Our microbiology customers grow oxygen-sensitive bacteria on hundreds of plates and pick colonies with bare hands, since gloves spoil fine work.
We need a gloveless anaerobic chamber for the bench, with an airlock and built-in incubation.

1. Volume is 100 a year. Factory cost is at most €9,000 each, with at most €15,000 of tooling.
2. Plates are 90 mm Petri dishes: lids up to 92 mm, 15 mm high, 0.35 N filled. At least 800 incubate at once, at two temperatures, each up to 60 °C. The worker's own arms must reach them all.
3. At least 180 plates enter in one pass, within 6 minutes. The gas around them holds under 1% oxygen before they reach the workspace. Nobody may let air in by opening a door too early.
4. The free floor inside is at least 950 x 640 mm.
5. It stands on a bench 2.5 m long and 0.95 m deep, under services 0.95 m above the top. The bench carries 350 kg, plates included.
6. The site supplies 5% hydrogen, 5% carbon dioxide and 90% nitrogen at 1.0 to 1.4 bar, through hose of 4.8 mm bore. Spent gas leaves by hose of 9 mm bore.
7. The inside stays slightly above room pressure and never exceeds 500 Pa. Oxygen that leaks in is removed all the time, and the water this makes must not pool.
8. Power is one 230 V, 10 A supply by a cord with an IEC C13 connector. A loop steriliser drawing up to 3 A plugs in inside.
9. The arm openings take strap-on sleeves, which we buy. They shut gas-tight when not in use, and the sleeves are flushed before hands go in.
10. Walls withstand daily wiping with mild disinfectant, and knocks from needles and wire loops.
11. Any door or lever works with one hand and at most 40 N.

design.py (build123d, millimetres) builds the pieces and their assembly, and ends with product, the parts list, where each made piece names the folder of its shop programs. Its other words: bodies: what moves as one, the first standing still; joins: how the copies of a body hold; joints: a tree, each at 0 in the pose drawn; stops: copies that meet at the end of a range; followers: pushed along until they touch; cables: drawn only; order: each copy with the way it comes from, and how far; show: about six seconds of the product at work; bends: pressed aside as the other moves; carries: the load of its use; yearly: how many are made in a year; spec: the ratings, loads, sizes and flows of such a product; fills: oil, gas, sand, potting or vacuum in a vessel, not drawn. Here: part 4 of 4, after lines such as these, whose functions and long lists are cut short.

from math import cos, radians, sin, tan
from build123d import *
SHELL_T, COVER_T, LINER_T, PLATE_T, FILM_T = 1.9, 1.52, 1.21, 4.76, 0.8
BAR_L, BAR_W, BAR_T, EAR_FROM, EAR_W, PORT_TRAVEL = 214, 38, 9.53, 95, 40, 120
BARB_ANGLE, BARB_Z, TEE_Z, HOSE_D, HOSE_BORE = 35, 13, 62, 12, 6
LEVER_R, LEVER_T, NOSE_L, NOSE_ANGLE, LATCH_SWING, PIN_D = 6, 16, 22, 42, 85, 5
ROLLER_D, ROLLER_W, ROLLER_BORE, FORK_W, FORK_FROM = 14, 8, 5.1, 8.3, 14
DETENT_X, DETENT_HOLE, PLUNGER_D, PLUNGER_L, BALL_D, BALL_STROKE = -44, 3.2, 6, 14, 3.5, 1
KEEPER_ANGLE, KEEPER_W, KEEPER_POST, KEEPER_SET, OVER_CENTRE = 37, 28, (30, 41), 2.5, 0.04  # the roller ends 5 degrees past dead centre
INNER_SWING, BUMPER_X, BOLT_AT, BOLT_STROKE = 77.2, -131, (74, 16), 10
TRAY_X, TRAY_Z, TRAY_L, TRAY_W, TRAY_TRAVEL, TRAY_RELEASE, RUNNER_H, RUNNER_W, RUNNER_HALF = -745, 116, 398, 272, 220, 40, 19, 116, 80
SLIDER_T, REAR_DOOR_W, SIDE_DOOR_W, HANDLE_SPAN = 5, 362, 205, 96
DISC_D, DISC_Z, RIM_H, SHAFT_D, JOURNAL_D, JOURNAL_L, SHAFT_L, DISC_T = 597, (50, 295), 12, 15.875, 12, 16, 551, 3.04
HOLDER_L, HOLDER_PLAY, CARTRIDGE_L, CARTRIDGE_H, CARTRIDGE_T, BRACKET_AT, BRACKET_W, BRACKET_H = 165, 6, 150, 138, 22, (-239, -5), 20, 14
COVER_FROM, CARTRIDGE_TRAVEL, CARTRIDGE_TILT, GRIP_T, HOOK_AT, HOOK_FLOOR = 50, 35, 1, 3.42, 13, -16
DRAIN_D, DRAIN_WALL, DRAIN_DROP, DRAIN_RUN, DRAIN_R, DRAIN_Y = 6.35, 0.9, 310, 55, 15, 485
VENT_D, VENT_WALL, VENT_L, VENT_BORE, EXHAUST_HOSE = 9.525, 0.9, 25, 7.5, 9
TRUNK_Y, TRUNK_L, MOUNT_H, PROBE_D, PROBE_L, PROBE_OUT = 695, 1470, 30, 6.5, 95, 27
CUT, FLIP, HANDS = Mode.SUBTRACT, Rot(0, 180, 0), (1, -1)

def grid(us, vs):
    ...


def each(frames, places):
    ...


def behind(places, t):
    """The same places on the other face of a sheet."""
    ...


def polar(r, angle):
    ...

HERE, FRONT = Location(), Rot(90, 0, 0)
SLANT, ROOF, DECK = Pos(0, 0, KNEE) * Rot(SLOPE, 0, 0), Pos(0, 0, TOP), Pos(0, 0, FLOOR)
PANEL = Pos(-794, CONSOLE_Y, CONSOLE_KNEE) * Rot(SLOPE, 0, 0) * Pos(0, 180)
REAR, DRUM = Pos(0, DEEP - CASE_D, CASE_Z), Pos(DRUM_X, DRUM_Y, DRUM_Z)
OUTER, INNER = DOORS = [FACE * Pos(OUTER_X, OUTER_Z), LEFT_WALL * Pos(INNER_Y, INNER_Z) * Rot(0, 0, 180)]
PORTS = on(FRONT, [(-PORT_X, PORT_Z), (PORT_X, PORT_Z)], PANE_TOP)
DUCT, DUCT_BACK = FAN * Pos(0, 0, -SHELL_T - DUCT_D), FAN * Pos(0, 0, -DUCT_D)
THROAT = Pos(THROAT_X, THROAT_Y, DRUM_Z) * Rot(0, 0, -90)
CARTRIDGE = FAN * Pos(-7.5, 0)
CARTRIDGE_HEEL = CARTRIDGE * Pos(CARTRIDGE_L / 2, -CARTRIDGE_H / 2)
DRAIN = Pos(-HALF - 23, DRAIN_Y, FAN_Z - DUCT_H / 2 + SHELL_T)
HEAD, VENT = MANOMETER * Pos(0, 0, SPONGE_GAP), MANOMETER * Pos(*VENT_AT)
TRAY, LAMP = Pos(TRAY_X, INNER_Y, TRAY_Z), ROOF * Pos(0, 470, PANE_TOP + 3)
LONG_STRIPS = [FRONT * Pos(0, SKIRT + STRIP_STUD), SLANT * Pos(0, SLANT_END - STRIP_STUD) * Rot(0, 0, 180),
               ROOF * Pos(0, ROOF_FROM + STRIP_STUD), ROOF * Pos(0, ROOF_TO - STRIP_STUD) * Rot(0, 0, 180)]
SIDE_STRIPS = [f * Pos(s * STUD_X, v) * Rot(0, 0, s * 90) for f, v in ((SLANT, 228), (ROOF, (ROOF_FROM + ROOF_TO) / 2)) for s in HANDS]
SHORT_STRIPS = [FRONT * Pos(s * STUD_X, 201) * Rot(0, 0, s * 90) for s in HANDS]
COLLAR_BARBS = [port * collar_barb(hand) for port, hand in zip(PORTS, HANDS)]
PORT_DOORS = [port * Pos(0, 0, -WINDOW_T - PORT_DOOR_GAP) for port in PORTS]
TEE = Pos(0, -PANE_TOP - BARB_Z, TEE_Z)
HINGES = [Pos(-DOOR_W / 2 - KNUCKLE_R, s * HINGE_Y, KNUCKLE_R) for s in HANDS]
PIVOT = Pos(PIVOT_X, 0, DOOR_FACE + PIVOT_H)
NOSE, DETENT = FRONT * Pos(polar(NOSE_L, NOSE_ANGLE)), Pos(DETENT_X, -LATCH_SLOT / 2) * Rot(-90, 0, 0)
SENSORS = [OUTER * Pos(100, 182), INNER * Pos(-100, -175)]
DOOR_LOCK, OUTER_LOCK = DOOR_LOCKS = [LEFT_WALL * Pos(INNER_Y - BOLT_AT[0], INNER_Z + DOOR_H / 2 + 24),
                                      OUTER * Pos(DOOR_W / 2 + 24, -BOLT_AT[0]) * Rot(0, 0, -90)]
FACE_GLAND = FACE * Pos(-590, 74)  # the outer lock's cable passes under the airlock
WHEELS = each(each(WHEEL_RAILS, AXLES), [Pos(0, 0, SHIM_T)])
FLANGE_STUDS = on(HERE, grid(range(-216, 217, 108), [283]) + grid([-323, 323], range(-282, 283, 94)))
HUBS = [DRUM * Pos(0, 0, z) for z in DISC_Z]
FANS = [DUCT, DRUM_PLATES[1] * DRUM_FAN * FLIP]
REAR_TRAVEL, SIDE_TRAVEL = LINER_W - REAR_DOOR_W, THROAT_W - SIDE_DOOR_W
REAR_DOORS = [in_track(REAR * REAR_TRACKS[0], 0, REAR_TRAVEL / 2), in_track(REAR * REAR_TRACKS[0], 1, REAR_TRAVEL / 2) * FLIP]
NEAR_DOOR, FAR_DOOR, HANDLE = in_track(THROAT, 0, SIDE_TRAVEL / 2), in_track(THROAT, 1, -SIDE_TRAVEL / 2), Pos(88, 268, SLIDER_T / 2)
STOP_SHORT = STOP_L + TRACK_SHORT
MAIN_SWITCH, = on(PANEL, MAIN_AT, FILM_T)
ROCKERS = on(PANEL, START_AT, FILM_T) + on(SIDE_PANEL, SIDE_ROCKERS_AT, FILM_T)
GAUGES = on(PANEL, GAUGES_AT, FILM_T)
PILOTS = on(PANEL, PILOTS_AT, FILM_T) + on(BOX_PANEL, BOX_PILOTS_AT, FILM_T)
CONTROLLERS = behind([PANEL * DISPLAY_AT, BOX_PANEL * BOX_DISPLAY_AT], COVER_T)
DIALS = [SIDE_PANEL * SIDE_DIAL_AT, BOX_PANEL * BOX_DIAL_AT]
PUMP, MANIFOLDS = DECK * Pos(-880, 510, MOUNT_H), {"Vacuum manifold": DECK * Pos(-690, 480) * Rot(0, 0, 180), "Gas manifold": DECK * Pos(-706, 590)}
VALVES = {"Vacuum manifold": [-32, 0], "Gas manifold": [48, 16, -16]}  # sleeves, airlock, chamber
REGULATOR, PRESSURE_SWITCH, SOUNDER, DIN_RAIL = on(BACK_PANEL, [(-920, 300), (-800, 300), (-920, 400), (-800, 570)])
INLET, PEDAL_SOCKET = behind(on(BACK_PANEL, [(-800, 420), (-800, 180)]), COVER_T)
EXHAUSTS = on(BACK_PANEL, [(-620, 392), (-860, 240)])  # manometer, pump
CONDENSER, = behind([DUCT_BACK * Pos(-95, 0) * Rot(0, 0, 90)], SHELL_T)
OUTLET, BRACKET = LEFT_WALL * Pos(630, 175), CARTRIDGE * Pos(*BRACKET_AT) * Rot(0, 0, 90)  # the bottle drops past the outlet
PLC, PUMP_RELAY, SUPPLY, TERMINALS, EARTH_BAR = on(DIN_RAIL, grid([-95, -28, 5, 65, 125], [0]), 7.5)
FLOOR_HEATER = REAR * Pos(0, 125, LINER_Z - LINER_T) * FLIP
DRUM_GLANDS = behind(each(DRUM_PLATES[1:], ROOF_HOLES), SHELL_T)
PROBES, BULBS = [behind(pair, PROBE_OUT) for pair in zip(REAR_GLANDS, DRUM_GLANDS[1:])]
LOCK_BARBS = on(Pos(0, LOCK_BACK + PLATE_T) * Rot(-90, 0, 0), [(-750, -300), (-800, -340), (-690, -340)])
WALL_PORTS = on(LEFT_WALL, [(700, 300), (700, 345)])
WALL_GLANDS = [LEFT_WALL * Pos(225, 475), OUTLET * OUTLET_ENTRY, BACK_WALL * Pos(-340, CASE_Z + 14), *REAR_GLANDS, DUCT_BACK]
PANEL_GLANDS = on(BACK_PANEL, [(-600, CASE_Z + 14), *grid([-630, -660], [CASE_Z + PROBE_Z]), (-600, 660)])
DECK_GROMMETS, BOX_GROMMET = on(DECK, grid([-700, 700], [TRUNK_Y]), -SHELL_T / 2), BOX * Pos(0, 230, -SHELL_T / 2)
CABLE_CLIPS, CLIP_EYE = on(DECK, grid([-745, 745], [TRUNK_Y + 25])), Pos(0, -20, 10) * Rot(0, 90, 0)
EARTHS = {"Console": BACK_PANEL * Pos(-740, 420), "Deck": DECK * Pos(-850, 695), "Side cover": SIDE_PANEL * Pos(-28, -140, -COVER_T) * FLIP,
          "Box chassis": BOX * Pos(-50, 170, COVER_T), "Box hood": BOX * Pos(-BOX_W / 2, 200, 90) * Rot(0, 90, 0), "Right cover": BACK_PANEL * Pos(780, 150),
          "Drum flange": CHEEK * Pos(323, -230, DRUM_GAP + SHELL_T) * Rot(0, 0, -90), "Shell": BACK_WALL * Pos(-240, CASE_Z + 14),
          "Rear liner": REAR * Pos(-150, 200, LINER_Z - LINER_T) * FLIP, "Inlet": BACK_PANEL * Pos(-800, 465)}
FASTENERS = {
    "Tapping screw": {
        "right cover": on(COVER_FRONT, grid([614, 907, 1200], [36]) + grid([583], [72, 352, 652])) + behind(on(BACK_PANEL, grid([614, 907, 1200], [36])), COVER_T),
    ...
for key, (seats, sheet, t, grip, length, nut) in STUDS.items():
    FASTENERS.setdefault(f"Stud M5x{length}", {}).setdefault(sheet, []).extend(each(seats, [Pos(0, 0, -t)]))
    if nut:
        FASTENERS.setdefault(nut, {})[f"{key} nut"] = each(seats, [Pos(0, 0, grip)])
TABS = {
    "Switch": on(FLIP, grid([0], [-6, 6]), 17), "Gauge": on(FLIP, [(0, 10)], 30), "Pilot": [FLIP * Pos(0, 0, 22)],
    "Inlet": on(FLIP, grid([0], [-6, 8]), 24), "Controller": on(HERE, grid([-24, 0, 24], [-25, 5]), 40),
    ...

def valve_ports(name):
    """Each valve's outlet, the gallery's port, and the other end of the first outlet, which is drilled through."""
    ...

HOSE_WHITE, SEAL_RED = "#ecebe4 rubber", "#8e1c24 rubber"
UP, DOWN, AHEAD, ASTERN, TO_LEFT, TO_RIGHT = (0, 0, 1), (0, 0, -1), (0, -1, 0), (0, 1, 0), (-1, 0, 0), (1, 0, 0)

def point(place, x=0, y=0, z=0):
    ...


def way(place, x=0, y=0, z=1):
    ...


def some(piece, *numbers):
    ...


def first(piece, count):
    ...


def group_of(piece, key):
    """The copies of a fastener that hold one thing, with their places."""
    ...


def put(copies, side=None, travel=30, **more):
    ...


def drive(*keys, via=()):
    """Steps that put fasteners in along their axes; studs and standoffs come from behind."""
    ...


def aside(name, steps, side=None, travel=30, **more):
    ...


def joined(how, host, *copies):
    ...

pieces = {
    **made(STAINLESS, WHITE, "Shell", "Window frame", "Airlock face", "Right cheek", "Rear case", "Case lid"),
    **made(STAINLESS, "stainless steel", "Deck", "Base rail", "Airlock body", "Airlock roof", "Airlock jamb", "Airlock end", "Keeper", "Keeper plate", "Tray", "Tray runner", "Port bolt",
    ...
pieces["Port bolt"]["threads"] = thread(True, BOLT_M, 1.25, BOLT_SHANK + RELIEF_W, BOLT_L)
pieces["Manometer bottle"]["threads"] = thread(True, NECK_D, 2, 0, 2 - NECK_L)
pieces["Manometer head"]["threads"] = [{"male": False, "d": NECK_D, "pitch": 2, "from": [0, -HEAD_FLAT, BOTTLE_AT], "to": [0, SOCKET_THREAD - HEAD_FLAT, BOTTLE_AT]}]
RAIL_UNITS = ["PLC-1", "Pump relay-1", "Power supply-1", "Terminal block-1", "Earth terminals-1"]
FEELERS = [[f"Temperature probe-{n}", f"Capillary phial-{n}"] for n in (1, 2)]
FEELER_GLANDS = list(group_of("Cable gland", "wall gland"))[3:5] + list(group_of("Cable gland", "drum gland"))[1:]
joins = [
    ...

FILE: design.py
    *joined("glue", "Manometer head-1", "Dip tube-1"), *joined("glue", "Window frame-1", "Window gasket-1", "Roof gasket-1"),
    *joined("glue", "Airlock face-1", "Pane seat-1", *first("Airlock gasket", 4)), *joined("glue", "Shell-1", "Pane seat-2", *some("Airlock gasket", 5, 6, 7, 8)),
    *joined("glue", "Rear liner-1", *some("Insulation pad", 3, 4), "Floor heater-1", "Wall heater-1", *first("Probe washer", 2)),
    *joined("glue", "Wall heater-1", *some("Insulation pad", 1, 2, 5, 6, 7, 8)), *joined("glue", "Rear case-1", "Door bumper-1"),
    *joined("glue", "Drum heater-1", "Drum jacket-1"), *joined("glue", "Drum plate-1", *some("Insulation pad", 11, 12)),
    *joined("glue", "Rear sill-1", "Door stop-1"), *joined("glue", "Side sill-1", "Door stop-2"), *joined("press", "Drain tube-1", "Drain spout-1"),
    *joined("glue", "Drum roof-1", "Insulation pad-9", "Insulation pad-10"), *joined("glue", "Drum wall-1", "Drum heater-1"),
    *joined("glue", "Console-1", "Main overlay-1"), *joined("glue", "Box chassis-1", "Box overlay-1"), *joined("glue", "Side cover-1", "Side overlay-1"),
    *[[f"Airlock gasket-{n + 1}", f"Airlock gasket-{n - n % 4 + (n + 1) % 4 + 1}", "glue"] for n in range(8)],
    *joined("glue", "LED panel-1", *first("Lamp foot", 6)),
    # Studs are clinched in; in the gas walls each head is then also seal-welded and dressed flush
    *[[stud, sheet, "press"] for piece in FASTENERS if piece.startswith("Stud") for sheet in FASTENERS[piece] for stud in group_of(piece, sheet)],
    *joined("weld", "Duct-1", *group_of("Standoff", "duct standoff")), *joined("weld", "Drum roof-1", *group_of("Standoff", "drum standoff")),
    *joined("snap", "Console-1", "Main switch-1", "Cycle switch-1", *first("Vacuum switch", 2), *first("Pilot lamp", 6), "Mains inlet-1", "Pedal socket-1", "Grommet-3"),
    *joined("snap", "Side cover-1", *some("Cycle switch", 2, 3, 4)), *joined("snap", "Box chassis-1", *some("Pilot lamp", 7, 8)),
    *joined("snap", "DIN rail-1", *RAIL_UNITS), *joined("snap", "Deck-1", *first("Grommet", 2)),
    *joined("rests", "Roof pane-1", *first("Lamp foot", 6)), *joined("rests", "Shelf rail-1", "Shelf-1"), *joined("rests", "Shelf rail-2", "Shelf-1"),
    *joined("rests", "Rear liner-1", "Floor plate-1"), *[[feeler, gland, "press"] for feeler, gland in zip(sum(FEELERS, []), FEELER_GLANDS)],  # by its rubber insert
]
for n, side, frame, end in ((1, "Left", "Outer door-1", "Drum plate-1"), (2, "Right", "Inner door-1", "Drum roof-1")):
    joins += [
        *joined("weld", end, "Drum wall-1", f"Drum channel-{n}"), *joined("weld", f"Liner side-{n}", "Rear liner-1", "Rear case-1", f"Shelf rail-{n}"),
        *joined("weld", f"Keeper plate-{n}", f"Keeper-{n}"), *joined("weld", f"Carousel disc-{n}", f"Carousel rim-{n}"),
        *joined("glue", f"Glazing pad-{n}", frame, f"Door pane-{n}"), *joined("glue", f"{side} port door-1", f"Port bolt-{n}"),
        *joined("glue", f"Liner side-{n}", "Wall heater-1"), *joined("press", f"{side} port door-1", f"Port seal-{n}"),  # the ring is stretched on
        *joined("press", frame, *some("Clinch nut", *range(4 * n - 3, 4 * n + 1))), *joined("press", f"Latch body-{n}", f"Latch pin-{n}"),
        *joined("press", f"Latch lever-{n}", f"Roller pin-{n}"),
        *joined("press", f"Thermostat spindle-{n}", f"Dial knob-{n}"), *joined("crimp", f"Base rail-{n}", *some("Rivet nut", n, n + 2)),
        *joined("press", f"Purge hose-{n}", "Hose tee-1", f"Hose barb-{n}"), *joined("clamp", f"Purge hose-{n}", *some("Hose clip", n, n + 2))]

bodies, joints, stops, followers = {"cabinet": ["Deck-1"]}, [], [], []


def moves(name, copies, kind, place, axis, ends=None, carrier="cabinet", **more):
    """A body and its joint; ends gives each end of the range with the two copies that meet there."""
    bodies[name] = copies
    joints.append({"name": name, "type": kind, "on": carrier, "moves": name, "at": point(place), "axis": way(place, *axis),
                   **({"range": sorted(ends)} if ends else {}), **more})
    stops.extend({"joint": name, "at": end, "between": pair} for end, pair in (ends or {}).items() if pair)


# The lock's own spring throws its bolt, and only its solenoid holds it back
for n, (name, lock) in enumerate(zip(("door lock", "outer lock"), DOOR_LOCKS), 1):
    moves(name, [f"Lock bolt-{n}"], "slide", lock, (0, 1, 0), {0: None, BOLT_STROKE: [f"Lock bolt-{n}", f"Door lock-{n}"]}, holds_by=[f"Lock bolt-{n}", f"Door lock-{n}"])
for n, (name, door) in enumerate(zip(("outer", "inner"), DOORS), 1):
    lever, keys = [f"Latch lever-{n}", f"Latch body-{n}"], (f"{name} hinge", f"{name} latch", f"{name} door", f"{name.title()} door-1", f"{name} clip nut")
    leaf = [f"{name.title()} door-1"] + [f"{piece}-{n}" for piece in ("Door pane", "Glazing pad", "Latch body", "Latch pin", "Ball plunger")]
    leaf += some("Hinge moving leaf", 2 * n - 1, 2 * n) + some("Pane clip", 2 * n - 1, 2 * n)
    # The inner door's open lever meets a bumper on the rear incubator; with the lever folded it goes on to its hinges' stop
    wide = {90: [f"Hinge moving leaf-{2 * n}", f"Hinge fixed leaf-{2 * n}"]} if door is OUTER else {INNER_SWING: ["Latch lever-2", "Door bumper-1"]}
    moves(f"{name} door", leaf + [copy for piece, key in grid(FASTENERS, keys) for copy in group_of(piece, key)], "hinge", door * HINGES[0], (0, -1, 0),
          {0: [f"Door pane-{n}", f"Airlock gasket-{4 * n}"], **wide}, after={f"{name} latch": LATCH_SWING, "door lock" if door is INNER else "outer lock": BOLT_STROKE})
    detent = [f"Plunger ball-{n}", lever[0]]
    moves(f"{name} latch", [lever[0], f"Roller pin-{n}"], "hinge", door * PIVOT, (0, 1, 0), {0: lever, LATCH_SWING: lever}, f"{name} door", holds_by=detent)
    moves(f"{name} roller", [f"Latch roller-{n}"], "hinge", door * PIVOT * NOSE, UP, None, f"{name} latch")
    moves(f"{name} detent", detent[:1], "slide", door * PIVOT * DETENT, DOWN, {0: None, BALL_STROKE: None}, f"{name} door")
    followers.append({"joint": f"{name} detent", "between": detent, "toward": -1})
for n, (name, port) in enumerate(zip(("left", "right"), PORTS), 1):
    plate, bar, knob = f"{name.title()} port door-1", f"Port bar-{n}", f"Wing knob-{n}"
    # Door, bar and knob come off into the workspace, and are carried by hand from there
    moves(f"{name} port", [plate, f"Port seal-{n}", f"Port bolt-{n}"], "slide", port, (0, 0, -1), {0: [f"Port seal-{n}", "Window-1"], PORT_TRAVEL: None},
          comes_out=True, after={f"{name} knob": 720, f"{name} bar": 45})
    moves(f"{name} knob", [knob], "screw", port, UP, {0: [knob, bar], 5400: None}, f"{name} port", pitch=1.25, comes_out=True)
    moves(f"{name} bar", [bar], "hinge", port, UP, None, f"{name} port", holds_by=[knob, bar], after={f"{name} knob": 720})
for n, travel, stop in ((1, REAR_TRAVEL, "Liner side-2"), (2, REAR_TRAVEL - STOP_SHORT, "Door stop-1")):
    door = f"Rear door-{n}"
    moves(f"rear door {n}", [door], "slide", Pos(REAR_DOORS[n - 1].position), TO_LEFT, {0: [door, "Liner side-1"], travel: [door, stop]},
          lifts_off=True, **({"after": {"rear door 1": REAR_TRAVEL}} if n == 2 else {}))
    moves(f"limit dial {n}", [f"Thermostat spindle-{n}", f"Dial knob-{n}"], "hinge", DIALS[n - 1], DOWN, {-135: None, 135: None},
          holds_by=[f"Thermostat spindle-{n}", f"Limit thermostat-{n}"])
moves("near side door", ["Near side door-1", "Door handle-1", "Door pull-1", *group_of("Screw M4x14", "handle")], "slide", THROAT, TO_LEFT,
      {end: ["Near side door-1", "Throat half-1"] for end in (0, SIDE_TRAVEL)}, lifts_off=True)
moves("far side door", ["Far side door-1"], "slide", THROAT, TO_RIGHT, {0: ["Far side door-1", "Throat half-1"], SIDE_TRAVEL - STOP_SHORT: ["Far side door-1", "Door stop-2"]},
      lifts_off=True)
for n, wheel in enumerate(WHEELS, 1):
    moves(f"tray wheel {n}", [f"Wheel outer ring-{n}"], "hinge", wheel, UP)
moves("tray", ["Tray-1", *first("Tray glide", 4), *group_of("Stud M4x10", "Tray-1")], "slide", TRAY, TO_RIGHT,
      {0: ["Tray glide-1", "Tray runner-1"], TRAY_TRAVEL: ["Tray glide-3", "Tray runner-1"]}, after={"door lock": BOLT_STROKE, "inner latch": LATCH_SWING, "inner door": INNER_SWING})
moves("carousel", ["Carousel shaft-1", *[copy for piece in ("Carousel hub", "Set screw", "Carousel disc", "Carousel rim") for copy in first(piece, 2)],
                   *group_of("Screw M4x10", "lower disc"), *group_of("Screw M4x10", "upper disc")], "hinge", DRUM, UP)
# The handle is lifted off its hook and drawn forward; the cartridge then comes off its tracks sideways and leaves by the airlock
moves("cartridge", ["Cartridge pan-1", "Cartridge lid-1", "Cartridge handle-1", "Catalyst-1"], "turn-slide", CARTRIDGE_HEEL, TO_LEFT,
      about=way(CARTRIDGE, z=-1), range={"slide": [0, CARTRIDGE_TRAVEL], "turn": [0, CARTRIDGE_TILT]}, after={"cartridge.turn": CARTRIDGE_TILT}, comes_out=True)
for name, rocker, case, place in [("main switch", "Main rocker-1", "Main switch-1", MAIN_SWITCH)] + [
        (f"{use} switch", f"Cycle rocker-{n}", f"Cycle switch-{n}", ROCKERS[n - 1]) for n, use in enumerate(("start", "manual", "count", "purge"), 1)]:
    moves(name, [rocker], "hinge", place, (0, 1, 0), {0: None, 16: None}, holds_by=[rocker, case])


def hang_door(n, name):
    door, out, back = DOORS[n - 1], way(DOORS[n - 1]), way(DOORS[n - 1], z=-1)
    return [put(f"Pane seat-{n}", out), *[put(gasket, out) for gasket in some("Airlock gasket", *range(4 * n - 3, 4 * n + 1))],
            *[put([f"Hinge fixed leaf-{k}", f"Hinge moving leaf-{k}"], out) for k in (2 * n - 1, 2 * n)], *drive(f"{name} hinge nut"),
            *aside(f"{name} door", [put(f"{name.title()} door-1"), *drive(f"{name} door", f"{name.title()} door-1"), put(f"Latch body-{n}", out), *drive(f"{name} latch"),
                                    *aside(f"{name} lever", [put(f"Latch lever-{n}"), put(f"Latch roller-{n}", out), put(f"Roller pin-{n}", UP)], out),
                                    put(f"Latch pin-{n}", UP, 40), put([f"Ball plunger-{n}", f"Plunger ball-{n}"], way(door * DETENT, z=-1)),
                                    put(f"Glazing pad-{n}", back), put(f"Door pane-{n}", back), put(some("Pane clip", 2 * n - 1, 2 * n), back), *drive(f"{name} clip nut")], out, 60,
                   aside={"Lock bolt-1": [0, 0, BOLT_STROKE]} if door is INNER else {"Lock bolt-2": [BOLT_STROKE, 0, 0]}),
            *drive(f"{name} hinge"),
            *aside(f"{name} keeper", [put(f"Keeper plate-{n}"), put(f"Keeper-{n}", out)], path=[way(door, z=12), way(door, 0, 60, 0), way(door, z=60)]),
            *drive(f"{name} keeper nut")]


def earth(sheet):
    return [put(f"Earth tag-{list(EARTHS).index(sheet) + 1}", way(EARTHS[sheet])), *drive(f"{sheet} earth nut")]


def fit_dial(n, name):
    return [put([f"Limit thermostat-{n}", f"Thermostat spindle-{n}"], way(DIALS[n - 1], z=-1)), *drive(name), put(f"Dial knob-{n}", way(DIALS[n - 1]))]


FROM_FRONT = [(150, 0, -50), (0, -750, 0)]  # by the open window frame
FROM_LOCK = [(0, 0, 30), (420, 0, 0)]  # by the airlock's inner opening
# Weldments are coated or passivated, and gas walls leak-tested, before anything is screwed or stuck to them
order = [
    put("Deck-1"), *drive("Deck-1"), put(first("Base rail", 2), DOWN),
    *aside("shell", [put("Shell-1"), *drive("Shell-1"), put("Vent stub-1", TO_LEFT)], UP),
    *aside("airlock", [put("Airlock body-1"), put("Airlock jamb-1", UP), put("Airlock end-1", TO_LEFT), put("Tray runner-1", UP),
                       *[step for n in (1, 2) for step in aside(f"wheel rail {n}", [put(f"Wheel rail-{n}"), *drive(f"Wheel rail-{n}")], UP)], put("Airlock roof-1", UP),
                       *aside("face", [put("Airlock face-1"), *drive("Airlock face-1")], AHEAD)], TO_LEFT),
    *aside("duct", [put("Duct-1"), *drive("Duct-1", "duct standoff"), put("Drain tube-1", DOWN)], TO_LEFT, 60),
    *aside("throat", [put("Throat half-1"), put("Throat half-2", UP)], TO_RIGHT, 60),
    *aside("cheek", [put("Right cheek-1"), *drive("Right cheek-1")], TO_RIGHT),
    *aside("frame", [put("Window frame-1"), *drive("Window frame-1")], way(SLANT)),
    put(first("Rivet nut", 4), DOWN), *[step for n in range(1, 5) for step in aside(f"foot {n}", [put(f"Levelling foot-{n}"), put(f"Foot nut-{n}", UP, 35)], DOWN)],
    put(first("Grommet", 2), UP), put([*first("Cable clip", 2), "Vacuum manifold-1", "Gas manifold-1"], UP), *drive("deck unit nut"),
    *drive("wall gland", "wall port", "airlock port", "sensor", "face gland"), *earth("Shell"), *earth("Deck"),
    *aside("side doors", [put("Side sill-1"), put(["Far side door-1", "Door stop-2"], UP),
                          *aside("near side door", [put("Near side door-1"), put(["Door handle-1", "Door pull-1"], TO_LEFT), *drive("handle")], UP),
                          put("Side track-1", UP)], TO_LEFT, 60), *drive("side track"),
    put(first("Throat trim", 2), path=[(-200, 0, 0), (0, -750, 0)]), *drive("trim nut"), put("Drum gasket-1", TO_RIGHT), put(first("Flange spacer", len(FLANGE_STUDS)), TO_RIGHT),
    *aside("side incubator", [
        put("Drum wall-1"), put("Drum plate-1", DOWN), put("Drum roof-1", UP), *drive("Drum plate-1", "Drum roof-1", "drum standoff"),
        put("Drum channel-1", DOWN), put("Drum channel-2", UP), put("Drum flange-1", TO_LEFT), *drive("Drum flange-1"), *earth("Drum flange"),
        *drive("drum gland"), *drive("drum gland nut", via=[(-100, 0, 0)]), put("Fan-2", path=[(0, 0, -10), (-100, 0, 0)]), *drive("drum fan", via=[(-100, 0, 0)]),
        put("Bearing cup-1", path=[(0, 0, 30), (-400, 0, 0)]), *drive("lower cup nut", via=[(-400, 0, 0)]),
        # Both discs stand on blocks until their set screws are in the shaft's notches, with thread locker
        *[step for n, key in ((1, "lower disc"), (2, "upper disc")) for step in aside(
            key, [put(f"Carousel disc-{n}"), put(f"Carousel rim-{n}", UP), put(f"Carousel hub-{n}", DOWN), *drive(key)], TO_LEFT, 650)],
        put("Carousel shaft-1", UP, 600), put(first("Set screw", 2), TO_LEFT, 350), put("Cup gasket-1", UP), put("Bearing cup-2", UP), *drive("upper cup nut"),
        put("Drum heater-1", TO_RIGHT, 650), put(some("Insulation pad", 9, 10), UP), put(some("Insulation pad", 11, 12), DOWN)], TO_RIGHT),
    *drive("drum nut"), put("Drum jacket-1", TO_RIGHT, 650),
    put("Fan-1", TO_RIGHT, 60), *drive("duct fan", via=FROM_FRONT),
    *aside("catalyst holder", [put("Catalyst holder-1"), put("Cartridge spring-1", DOWN), *drive("cartridge spring", "cartridge spring nut")], path=[(40, 0, 0), *FROM_FRONT]),
    *[put(unit, path=[(40, 0, 0), *FROM_FRONT]) for unit in ("Handle bracket-1", "Outlet-1")], put(["Door lock-1", "Lock bolt-1"], TO_RIGHT),
    *drive("holder nut", "wall unit nut", via=FROM_FRONT), put("Drain spout-1", TO_RIGHT),
    *aside("manometer", [put("Manometer head-1"), put("Dip tube-1", DOWN, 70), put("Manometer gasket-1", TO_LEFT),
                         *aside("bottle", [put("Manometer bottle-1"), put("Bottle seal-1", UP)], DOWN, 130)], TO_RIGHT), *drive("manometer"),

    *aside("rear incubator", [
        put("Rear liner-1"), *drive("Rear liner-1"),
        *[step for n, out in ((1, TO_RIGHT), (2, TO_LEFT)) for step in aside(f"liner side {n}", [put(f"Shelf rail-{n}"), put(f"Liner side-{n}", out)], out)],
        put("Rear case-1", AHEAD, 240), put(["Shelf-1", "Floor plate-1"], path=[(0, 0, 15), (0, -240, 0)]), put("Door bumper-1", AHEAD),
        # The sill, its screws, both lids and the case's flanges are bedded in silicone, which shuts off the heaters' space
        *aside("rear doors", [put("Rear sill-1"), put([*first("Rear door", 2), "Door stop-1"], UP), put("Rear track-1", UP)], AHEAD, 40),
        *[put(screw, path=[way(place, z=40), (-200 - place.position.X, 0, 0), (0, -60, 0)]) for screw, place in group_of("Tapping screw", "rear track").items()],
        put("Floor heater-1", DOWN, 40), put("Wall heater-1", UP, 400), put(first("Probe washer", 2), ASTERN), *earth("Rear liner"),
        put(first("Insulation pad", 4), UP, 400), put(some("Insulation pad", 5, 6, 7, 8), ASTERN),
        *aside("lower lid", [put("Case lid-1"), put("Door holder-1", DOWN)], DOWN), put("Case lid-2", UP), *drive("lid")], AHEAD, 800), *drive("case nut"),
    *[put(copies, path=[way(wheel, z=15), *FROM_LOCK]) for n, wheel in enumerate(WHEELS, 1) for copies in (f"Wheel shim-{n}", [f"Wheel inner ring-{n}", f"Wheel outer ring-{n}"])],
    *drive("axle 1 nut", "axle 2 nut", via=FROM_LOCK),
    put("Tray spring-1", path=[(0, -40, 0), *FROM_LOCK]), *drive("tray spring", via=[(0, -40, 0), *FROM_LOCK]), *drive("tray spring nut", via=FROM_LOCK),
    *aside("tray", [put("Tray-1"), *drive("Tray-1"), put(first("Tray glide", 4), DOWN)], path=[(TRAY_RELEASE, 0, 0), *FROM_LOCK]),
    *hang_door(2, "inner"),
    *aside("cartridge", [put("Cartridge pan-1"), put("Catalyst-1", TO_RIGHT), put("Cartridge lid-1", TO_RIGHT), put("Cartridge handle-1", TO_RIGHT)],
           turn={"at": point(CARTRIDGE_HEEL), "axis": TO_LEFT, "angle": CARTRIDGE_TILT}, path=[(0, -CARTRIDGE_TRAVEL, 0), (100, 0, 0), (0, 0, -100)]),
    put(first("Pump mount", 4), UP), put("Vacuum pump-1", UP), put("Condenser-1", TO_LEFT), *drive("pump nut", "condenser nut"),
    *aside("console", [
        put("Console-1"), *drive("Console-1"), put("Main overlay-1", way(PANEL)), put("Grommet-3", UP),
        *[put(unit, way(PANEL), 60) for unit in (["Main switch-1", "Main rocker-1"], ["Cycle switch-1", "Cycle rocker-1"], ["Vacuum switch-1", "Vacuum display-1"],
                                                 ["Vacuum switch-2", "Vacuum display-2"], first("Pilot lamp", 6))],
        put("Temperature controller-1", way(PANEL, z=-1)), put(["Mains inlet-1", "Pedal socket-1"], ASTERN, 40),
        put(["Regulator-1", "Pressure switch-1", "Sounder-1", "DIN rail-1"], AHEAD), *earth("Console"), *earth("Inlet"),
        *drive("console unit nut", "console rail nut", "panel gland", "exhaust"),
        put(RAIL_UNITS, AHEAD)], UP, 700), *drive("console"),
    *aside("side cover", [put("Side cover-1"), *drive("Side cover-1"), *earth("Side cover"), put("Side overlay-1", TO_LEFT), *fit_dial(1, "side dial"),
                          *[put([f"Cycle switch-{n}", f"Cycle rocker-{n}"], TO_LEFT) for n in (2, 3, 4)]], TO_LEFT, 60), *drive("side cover"),
    *aside("top box", [put("Box chassis-1"), *drive("Box chassis-1"), *earth("Box chassis"),
                       put("Box overlay-1", AHEAD), put("Temperature controller-2", ASTERN), *drive("box unit nut"),
                       *fit_dial(2, "box dial"), put(some("Pilot lamp", 7, 8), AHEAD, 40)], UP), *drive("box"),
    *aside("hood", [put("Box hood-1"), *drive("Box hood-1"), *earth("Box hood")], UP, 170), *drive("hood"),
    # Each phial is threaded from its thermostat along the cables' way, and its gland is tightened on it
    put(FEELERS[0], ASTERN, PROBE_L), put(FEELERS[1], UP, PROBE_L), put("Cable trunk-1", DOWN), *drive("trunk"),
    *aside("right housing", [put("Right cover-1"), put("Right end-1", TO_RIGHT), *drive("Right cover-1"), *earth("Right cover")], UP, 700), *drive("right cover"),
    put(["Door lock-2", "Lock bolt-2"], AHEAD), *drive("outer lock nut"), *hang_door(1, "outer"),
    put("Window gasket-1", way(SLANT)), put("Roof gasket-1", UP), put("Roof pane-1", UP),
    *aside("window", [put("Window-1"), put(["Left collar-1", "Right collar-1"], AHEAD), put(first("Door rest", 4), ASTERN), *drive("collar"),
                      *[step for n, side in ((1, "Left"), (2, "Right")) for step in aside(
                          f"port door {n}", [put(f"{side} port door-1"), put(f"Port bolt-{n}", ASTERN, 60), put(f"Port seal-{n}", AHEAD)], ASTERN, 70)],
                      put(first("Port bar", 2), AHEAD, 60), put(first("Wing knob", 2), AHEAD)], AHEAD, 60),
    *[put(f"{piece}-{n}", way(place)) for piece, strips in (("Long strip", LONG_STRIPS), ("Side strip", SIDE_STRIPS), ("Short strip", SHORT_STRIPS))
      for n, place in enumerate(strips, 1)], *drive("strip nut"),
    # Each hose is flexed and pushed onto its barb and the tee, and its clips are closed last
    put("Hose tee-1", AHEAD), *[put(f"Hose clip-{n}", side) for n, side in enumerate([*map(way, COLLAR_BARBS), TO_LEFT, TO_RIGHT], 1)],
    put(first("Purge hose", 2), in_place="threaded"),
    *aside("lamp", [put("Lamp housing-1"), *drive("lamp gland"), put("LED panel-1", DOWN), *drive("lamp"), put(first("Lamp foot", 6), DOWN)], UP),
]


def tab(place, unit, n=0):
    return place * TABS[unit][n] * Pos(0, 0, 4)


def heading(at, along):
    return Plane(at, z_dir=along).location


def through(place, start, end):
    """Two places on the axis of a gland or grommet."""
    return [place * Pos(0, 0, z) * (HERE if end > start else FLIP) for z in (start, end)]


def cable(d, finish, *route):
    """Leaves the first place along its z, follows the others, and enters the last against its z."""
    return {"d": d, "finish": finish, "through": [["cabinet", point(place), way(place)] for place in (*route[:-1], route[-1] * FLIP)]}


def clear_of(place, reach):
    return [place, place * Pos(0, 0, reach)]


def arriving(place, reach):
    return [place * Pos(0, 0, reach) * FLIP, place]


# Wiring and hoses
# A cable takes both tabs of a pair; cables that share a grommet, clip or gland are drawn on one line
INTO_BOX, OUT_OF_BOX = through(BOX_GROMMET, -20, 20), through(BOX_GROMMET, 20, -20)
TO_REAR = [[heading((-720, 590, panel.position.Z), TO_RIGHT), *through(panel, 20, -28), *through(wall, -32, 12)] for panel, wall in zip(PANEL_GLANDS, WALL_GLANDS[2:5])]
TO_DRUM = [heading((-790, 660, 200), DOWN), *through(CABLE_CLIPS[0] * CLIP_EYE, -12, 10), *through(DECK_GROMMETS[0], 4, -4),
           *[heading((x, TRUNK_Y, 43), TO_RIGHT) for x in (-680, 680)], *through(DECK_GROMMETS[1], -4, 4), *through(CABLE_CLIPS[1] * CLIP_EYE, -10, 10)]
UP_DRUM = [*TO_DRUM, heading((765, 715, 100), UP)]
OVER_DRUM = [*UP_DRUM, heading((650, 715, 640), UP), *[heading((630, y, 680), AHEAD) for y in (660, 250)]]
TO_OUTLET = [heading((-640, 660, 300), DOWN), *through(WALL_GLANDS[1], -35, 10)]
wall_tab, floor_tab = heading(tab(REAR, "Wall heater").position, DOWN), heading(tab(FLOOR_HEATER, "Floor heater").position, TO_LEFT)
probe_tabs = [tab(place, "Probe") for place in PROBES]
tag = {sheet: place * Pos(12, 0, 0.8) for sheet, place in EARTHS.items()}
mains = [clear_of(tab(TERMINALS, "Terminals", n), 85) for n in range(10)]
bonds = iter(clear_of(tab(EARTH_BAR, "Earth bar", n), 85) for n in range(8))
plc = iter(clear_of(tab(PLC, "Plc", n), 80) for n in range(28))
relay = [[tab(place, "Controller", n) for n in range(6)] for place in CONTROLLERS]
limit = [[tab(place, "Thermostat", n) for n in range(2)] for place in DIALS]
vacuum, gas = [[clear_of(place * port * Pos(0, 0, 4), 22) for port in valve_ports(name)] for name, place in MANIFOLDS.items()]
gauge_ports = each(GAUGES, [FLIP * Pos(0, -8, 32)])
barbs = each(LOCK_BARBS + behind(WALL_PORTS, SHELL_T), [Pos(0, 0, 8)])
cables = [
    *[cable(6, "grey plastic", *route) for route in (
        [*clear_of(tab(INLET, "Inlet"), 60), *arriving(tab(MAIN_SWITCH, "Switch"), 30)], [*mains[0], *arriving(tab(MAIN_SWITCH, "Switch", 1), 30)],
        [*mains[2], tab(SUPPLY, "Supply")], [*mains[4], relay[0][0]], [*mains[1], *INTO_BOX, relay[1][0]],
        [*mains[6], *TO_OUTLET, tab(OUTLET, "Outlet")],
        [*mains[3], *arriving(tab(PUMP_RELAY, "Relay") * Pos(2, 0), 60)], [*clear_of(tab(PUMP_RELAY, "Relay") * Pos(-2, 0), 60), tab(PUMP, "Pump")],
        [*clear_of(relay[0][2], 20), limit[0][0]], [limit[0][1], *TO_REAR[0], heading((-358, 700, 255), TO_LEFT), *arriving(wall_tab, 28)],
        [*clear_of(relay[1][2], 20), *arriving(limit[1][0], 30)],
        [limit[1][1], *OUT_OF_BOX, *UP_DRUM, heading((640, 720, 230), TO_LEFT), *arriving(tab(DRUM, "Drum heater"), 15)],
        [*clear_of(wall_tab, 28), heading((-368, 680, 256), AHEAD), floor_tab])],
    # The inlet's earth has a stud to itself; each bond from there on has its own terminal
    *[cable(2.5, "green plastic", *next(bonds), *route) for route in (
        [tag["Console"]], [tag["Deck"]], [tag["Side cover"]], [*INTO_BOX, tag["Box chassis"]], [*UP_DRUM, tag["Drum flange"]],
        [tab(SUPPLY, "Supply", 2)], [tab(PUMP, "Pump", 1)], [*TO_OUTLET, tab(OUTLET, "Outlet", 1)])],
    *[cable(2.5, "green plastic", *route) for route in (
        [tab(INLET, "Inlet", 1) * Pos(2, 0), tag["Inlet"]], [tag["Box chassis"], tag["Box hood"]],
        [tag["Drum flange"], heading((740, 712, 150), TO_RIGHT), tag["Right cover"]], [tag["Shell"], heading((-200, 705, 253), TO_RIGHT), tag["Rear liner"]])],
    *[cable(4, "black plastic", *next(plc), *route) for route in (
        [tab(SUPPLY, "Supply", 1)], arriving(tab(PUMP_RELAY, "Relay", 1), 50),
        *[[tab(place, name, n)] for name, place in MANIFOLDS.items() for n in range(len(VALVES[name]))], *[arriving(tab(place, "Pilot"), 30) for place in PILOTS[:4]],
        *[arriving(tab(place, "Switch"), 40) for place in ROCKERS], *[arriving(tab(place, "Gauge"), 20) for place in GAUGES],
        *[arriving(tab(place, "Sensor"), 110) for place in SENSORS], [tab(PRESSURE_SWITCH, "Pressure switch")], [tab(SOUNDER, "Sounder")],
        [tab(PEDAL_SOCKET, "Switch")], arriving(tab(CONDENSER, "Condenser"), 60), [*through(DUCT_BACK, -40, 8), tab(FANS[0] * Pos(0, 0, 20), "Fan")],
        [*OVER_DRUM, heading((630, 130, 680), AHEAD), *through(DRUM_GLANDS[0], -28, 8), tab(FANS[1] * Pos(0, 0, 20), "Fan")],
        [heading((-720, 330, 475), AHEAD), *through(WALL_GLANDS[0], -35, 8), tab(DOOR_LOCK, "Door lock")],
        [heading((-720, 590, 660), TO_RIGHT), *through(PANEL_GLANDS[3], 20, -28), heading((-600, 760, 712), AHEAD), *arriving(tab(LAMP, "Led panel"), 45)],
        [heading((-595, 430, 250), DOWN), heading((-590, 395, 74), AHEAD), *through(FACE_GLAND, -12, 24), tab(OUTER_LOCK, "Door lock")])],
    *[cable(4, "black plastic", *route) for route in (
        *[[*clear_of(relay[n // 2][1 + 2 * (n % 2)], 15), *arriving(tab(place, "Pilot"), 40)] for n, place in enumerate(PILOTS[4:])],
        [*clear_of(relay[0][4], 20), *TO_REAR[1][:-2], probe_tabs[0]], [relay[1][4], *OUT_OF_BOX, *OVER_DRUM, probe_tabs[1]])],
    # Each capillary runs in a sleeve; the side cover's has a service loop
    *[cable(3.5, "black plastic", dial * FLIP * Pos(0, 0, 30), *route, bulb) for dial, route, bulb in zip(DIALS, (TO_REAR[2][:-2], OUT_OF_BOX + OVER_DRUM), BULBS)],
    # Pump and gas have a gallery each; only gas reaches the workspace, through the 0.8 orifice, at 11 l/min at most
    *[cable(10, HOSE_WHITE, *route) for route in (
        [*vacuum[0], heading((-630, 410, 200), UP), heading((-630, 410, 400), UP), *arriving(gauge_ports[1], 22)],
        [*vacuum[1], heading((-700, 415, 200), UP), *arriving(barbs[0], 22)], [*vacuum[2], heading((-780, 425, 230), UP), *arriving(PUMP * Pos(25, -65, 156), 22)],
        [vacuum[3][0], gas[4][0]], [*gas[1], heading((-690, 660, 160), UP), *arriving(barbs[2], 22)], [*gas[2], heading((-722, 665, 160), UP), *arriving(barbs[3], 22)],
        [*gas[3], heading((-770, 655, 160), UP), *arriving(REGULATOR * Pos(0, 0, 50), 22)],
        [*clear_of(barbs[1], 22), heading((-810, 420, 430), AHEAD), *arriving(gauge_ports[0], 22)], [*clear_of(barbs[4], 22), *arriving(PRESSURE_SWITCH * Pos(0, -12, 39), 22)])],
    # Spent gas leaves by the back of the console
    *[cable(13, HOSE_WHITE, *clear_of(start, 24), *arriving(port * Pos(0, 0, 10), 24))
      for start, port in zip((VENT * FLIP * Pos(0, 0, 8), PUMP * Pos(-25, -65, 156)), EXHAUSTS)],
    cable(HOSE_D, HOSE_WHITE, *gas[0], heading((-680, 680, 90), (-1, 1, 0)), *through(DECK_GROMMETS[0], 10, -4), *[heading((x, TRUNK_Y, 42), TO_LEFT) for x in (-718, -745)],
          heading((-770, 660, 14), AHEAD), heading((-660, 560, 12), (1, -1, 0)), heading((20, 40, 10), AHEAD), heading((22, -55, 18), (0, -1, 0.6)), TEE * FRONT * Pos(0, 0, 8)),
]


def act(name, joint, grip, at, by, *curve):
    return {"act": name, "joint": joint, "from": curve[0][0], "to": curve[-1][0], "grip": grip, "at": at, "hold": "Deck-1", "by": by, "curve": curve, "source": "worked"}


acts = [
    {"act": "hose on barb", "mate": "PVC gas hose 4.8 x 8", "grip": "Regulator-1", "at": point(REGULATOR, z=-20), "hold": "Deck-1",
     "curve": [[0, 0], [4, 20], [10, 35], [18, 40]], "source": "worked"},
    act("key press: main switch on", "main switch", "Main rocker-1", point(MAIN_SWITCH, 8, 0, 7), [["Main rocker-1", "Main switch-1"]], (0, 1), (6, 5), (10, -1), (16, 0.5)),
    act("slide the catalyst cartridge out", "cartridge.slide", "Cartridge handle-1", point(CARTRIDGE, -266, -65, CARTRIDGE_T + 3),
        [["Cartridge spring-1", "Cartridge pan-1"], ["Cartridge pan-1", "Catalyst holder-1"]], (0, 6), (12, 4.9), (16, 1.5), (CARTRIDGE_TRAVEL, 1.5)),
    act("lid latch: release the airlock lever", "outer latch", "Latch lever-1", point(OUTER * PIVOT, -112, 0, 14),
        [["Latch roller-1", "Keeper-1"], ["Plunger ball-1", "Latch lever-1"], ["Door pane-1", "Airlock gasket-4"]], (0, 26), (5, 10), (18, -8), (35, 0.2), (LATCH_SWING, 0.2)),
    act("swing the airlock open", "outer door", "Latch body-1", point(OUTER * PIVOT, -25), [["Hinge moving leaf-1", "Hinge fixed leaf-1"], "suction"], (0, 15), (2, 1), (90, 1)),
    act("loosen the port knob", "right knob", "Wing knob-2", point(PORTS[1], 30, 0, BAR_T + 11), [["Wing knob-2", "Port bar-2"], ["Port seal-2", "Window-1"]],
        (0, 600), (10, 290), (300, 30), (720, 10)),
    act("turn the port bar free", "right bar", "Port bar-2", point(PORTS[1], 60, 0, BAR_T / 2), [["Port bar-2", "Port bolt-2"]], (0, 0.05), (45, 0.04)),
    act("push the port in", "right port", "Right port door-1", point(PORT_DOORS[1], 0, 70), ["back pressure"], (0, 8), (3, 3), (120, 2)),
    # The empty tray leaves its detent and rolls; near both ends its weight lies outside the wheels, and the glides rub
    act("drawer: draw the tray in", "tray", "Tray-1", point(TRAY, TRAY_L / 2, 0, 40), [["Tray spring-1", "Tray glide-2"], ["Tray glide-1", "Tray runner-1"]],
        (0, 1.5), (3, 6.7), (6, 5.2), (12, 1.2), (40, 0.3), (180, 0.3), (TRAY_TRAVEL, 1)),
    act("slide the rear incubator shut", "rear door 1", "Rear door-1", point(REAR_DOORS[0], 18 - REAR_DOOR_W / 2, 32), [["Rear door-1", "Rear sill-1"]],
        (0, 3), (10, 2.5), (REAR_TRAVEL, 2.5)),
    act("slide the side incubator open", "near side door", "Door handle-1", point(NEAR_DOOR * HANDLE, z=28), [["Near side door-1", "Side sill-1"]],
        (0, 3), (10, 2.5), (SIDE_TRAVEL, 2.5)),
    act("turn the carousel", "carousel", "Carousel rim-2", point(HUBS[1], -DISC_D / 2, 0, RIM_H / 2), [["Carousel shaft-1", "Bearing cup-1"]], (0, 75), (10, 60), (180, 60)),
]
spec = {
    # The cabinet is 2248 wide without the side dial. It works at 125 Pa and vents from 275 Pa; a stuck gas valve takes it to about 450 Pa
    "size": [2271, 829, 854], "grams": 238000, "volts": 230, "watts": 950, "hot": {f"{name} heater-1": 95 for name in ("Floor", "Wall", "Drum")},
    "wetted": ["Deck-1", "Tray-1", "Shelf-1", "Floor plate-1", "Rear liner-1", "Carousel disc-1", "Drain tube-1", "Manometer bottle-1"], "meets": ["water"], "range_c": [15, 70], "bar": 0.0045,
    "mates": [],
    "loads": [{"in": "Airlock body-1", "bar": -0.61}, {"joint": "outer latch", "newtons": 60},
              {"on": "Keeper-1", "newtons": 520, "way": way(OUTER * FRONT, *polar(1, KEEPER_ANGLE)), "at": point(OUTER * PIVOT * NOSE, *polar(ROLLER_D / 2, KEEPER_ANGLE))}],
    "flows": [{"of": "gas", "bar": 0.0045, "in": point(WALL_PORTS[0], z=-24), "out": point(VENT, z=2 - VENT_L), "bore": 3},
              {"of": "water", "bar": 0, "in": point(DRAIN, z=-2), "out": point(DRAIN, DRAIN_RUN - 2, 0, -DRAIN_DROP), "bore": 4}],
    "acts": acts,
}

product = {
    "name": "Gloveless anaerobic chamber, 900 plates", "yearly": 100,
    "pieces": pieces, "bodies": bodies, "joins": joins, "joints": joints, "stops": stops, "followers": followers, "order": order, "cables": cables, "spec": spec,
    "bends": [["Tray spring-1", "Tray glide-2"], ["Cartridge spring-1", "Cartridge pan-1"]],
    # A filled dish weighs 0.35 N
    "carries": [{"on": ["Shelf-1"], "newtons": 50}, {"on": ["Floor plate-1"], "newtons": 55}, {"on": ["Tray-1"], "newtons": 76},
                *[{"on": [disc], "newtons": 105} for disc in first("Carousel disc", 2)]],
    "fills": [{"in": "Manometer bottle-1", "of": "water", "litres": 0.03}],
    "show": [{"light": True, "seconds": 0.3}, {"move": {"outer lock": BOLT_STROKE, "outer latch": LATCH_SWING}, "seconds": 0.4}, {"move": {"outer door": 85}, "seconds": 0.8},
             {"move": {"outer door": 0}, "seconds": 0.7}, {"move": {"outer latch": 0, "outer lock": 0}, "seconds": 0.4},
             {"move": {"door lock": BOLT_STROKE, "inner latch": LATCH_SWING, "right knob": 720}, "seconds": 0.5},
             {"move": {"inner door": INNER_SWING, "right bar": 45}, "seconds": 0.8}, {"move": {"tray": TRAY_TRAVEL, "right port": 120}, "seconds": 0.9},
             {"move": {"rear door 1": REAR_TRAVEL, "near side door": SIDE_TRAVEL, "carousel": 180}, "seconds": 1.4}],
}
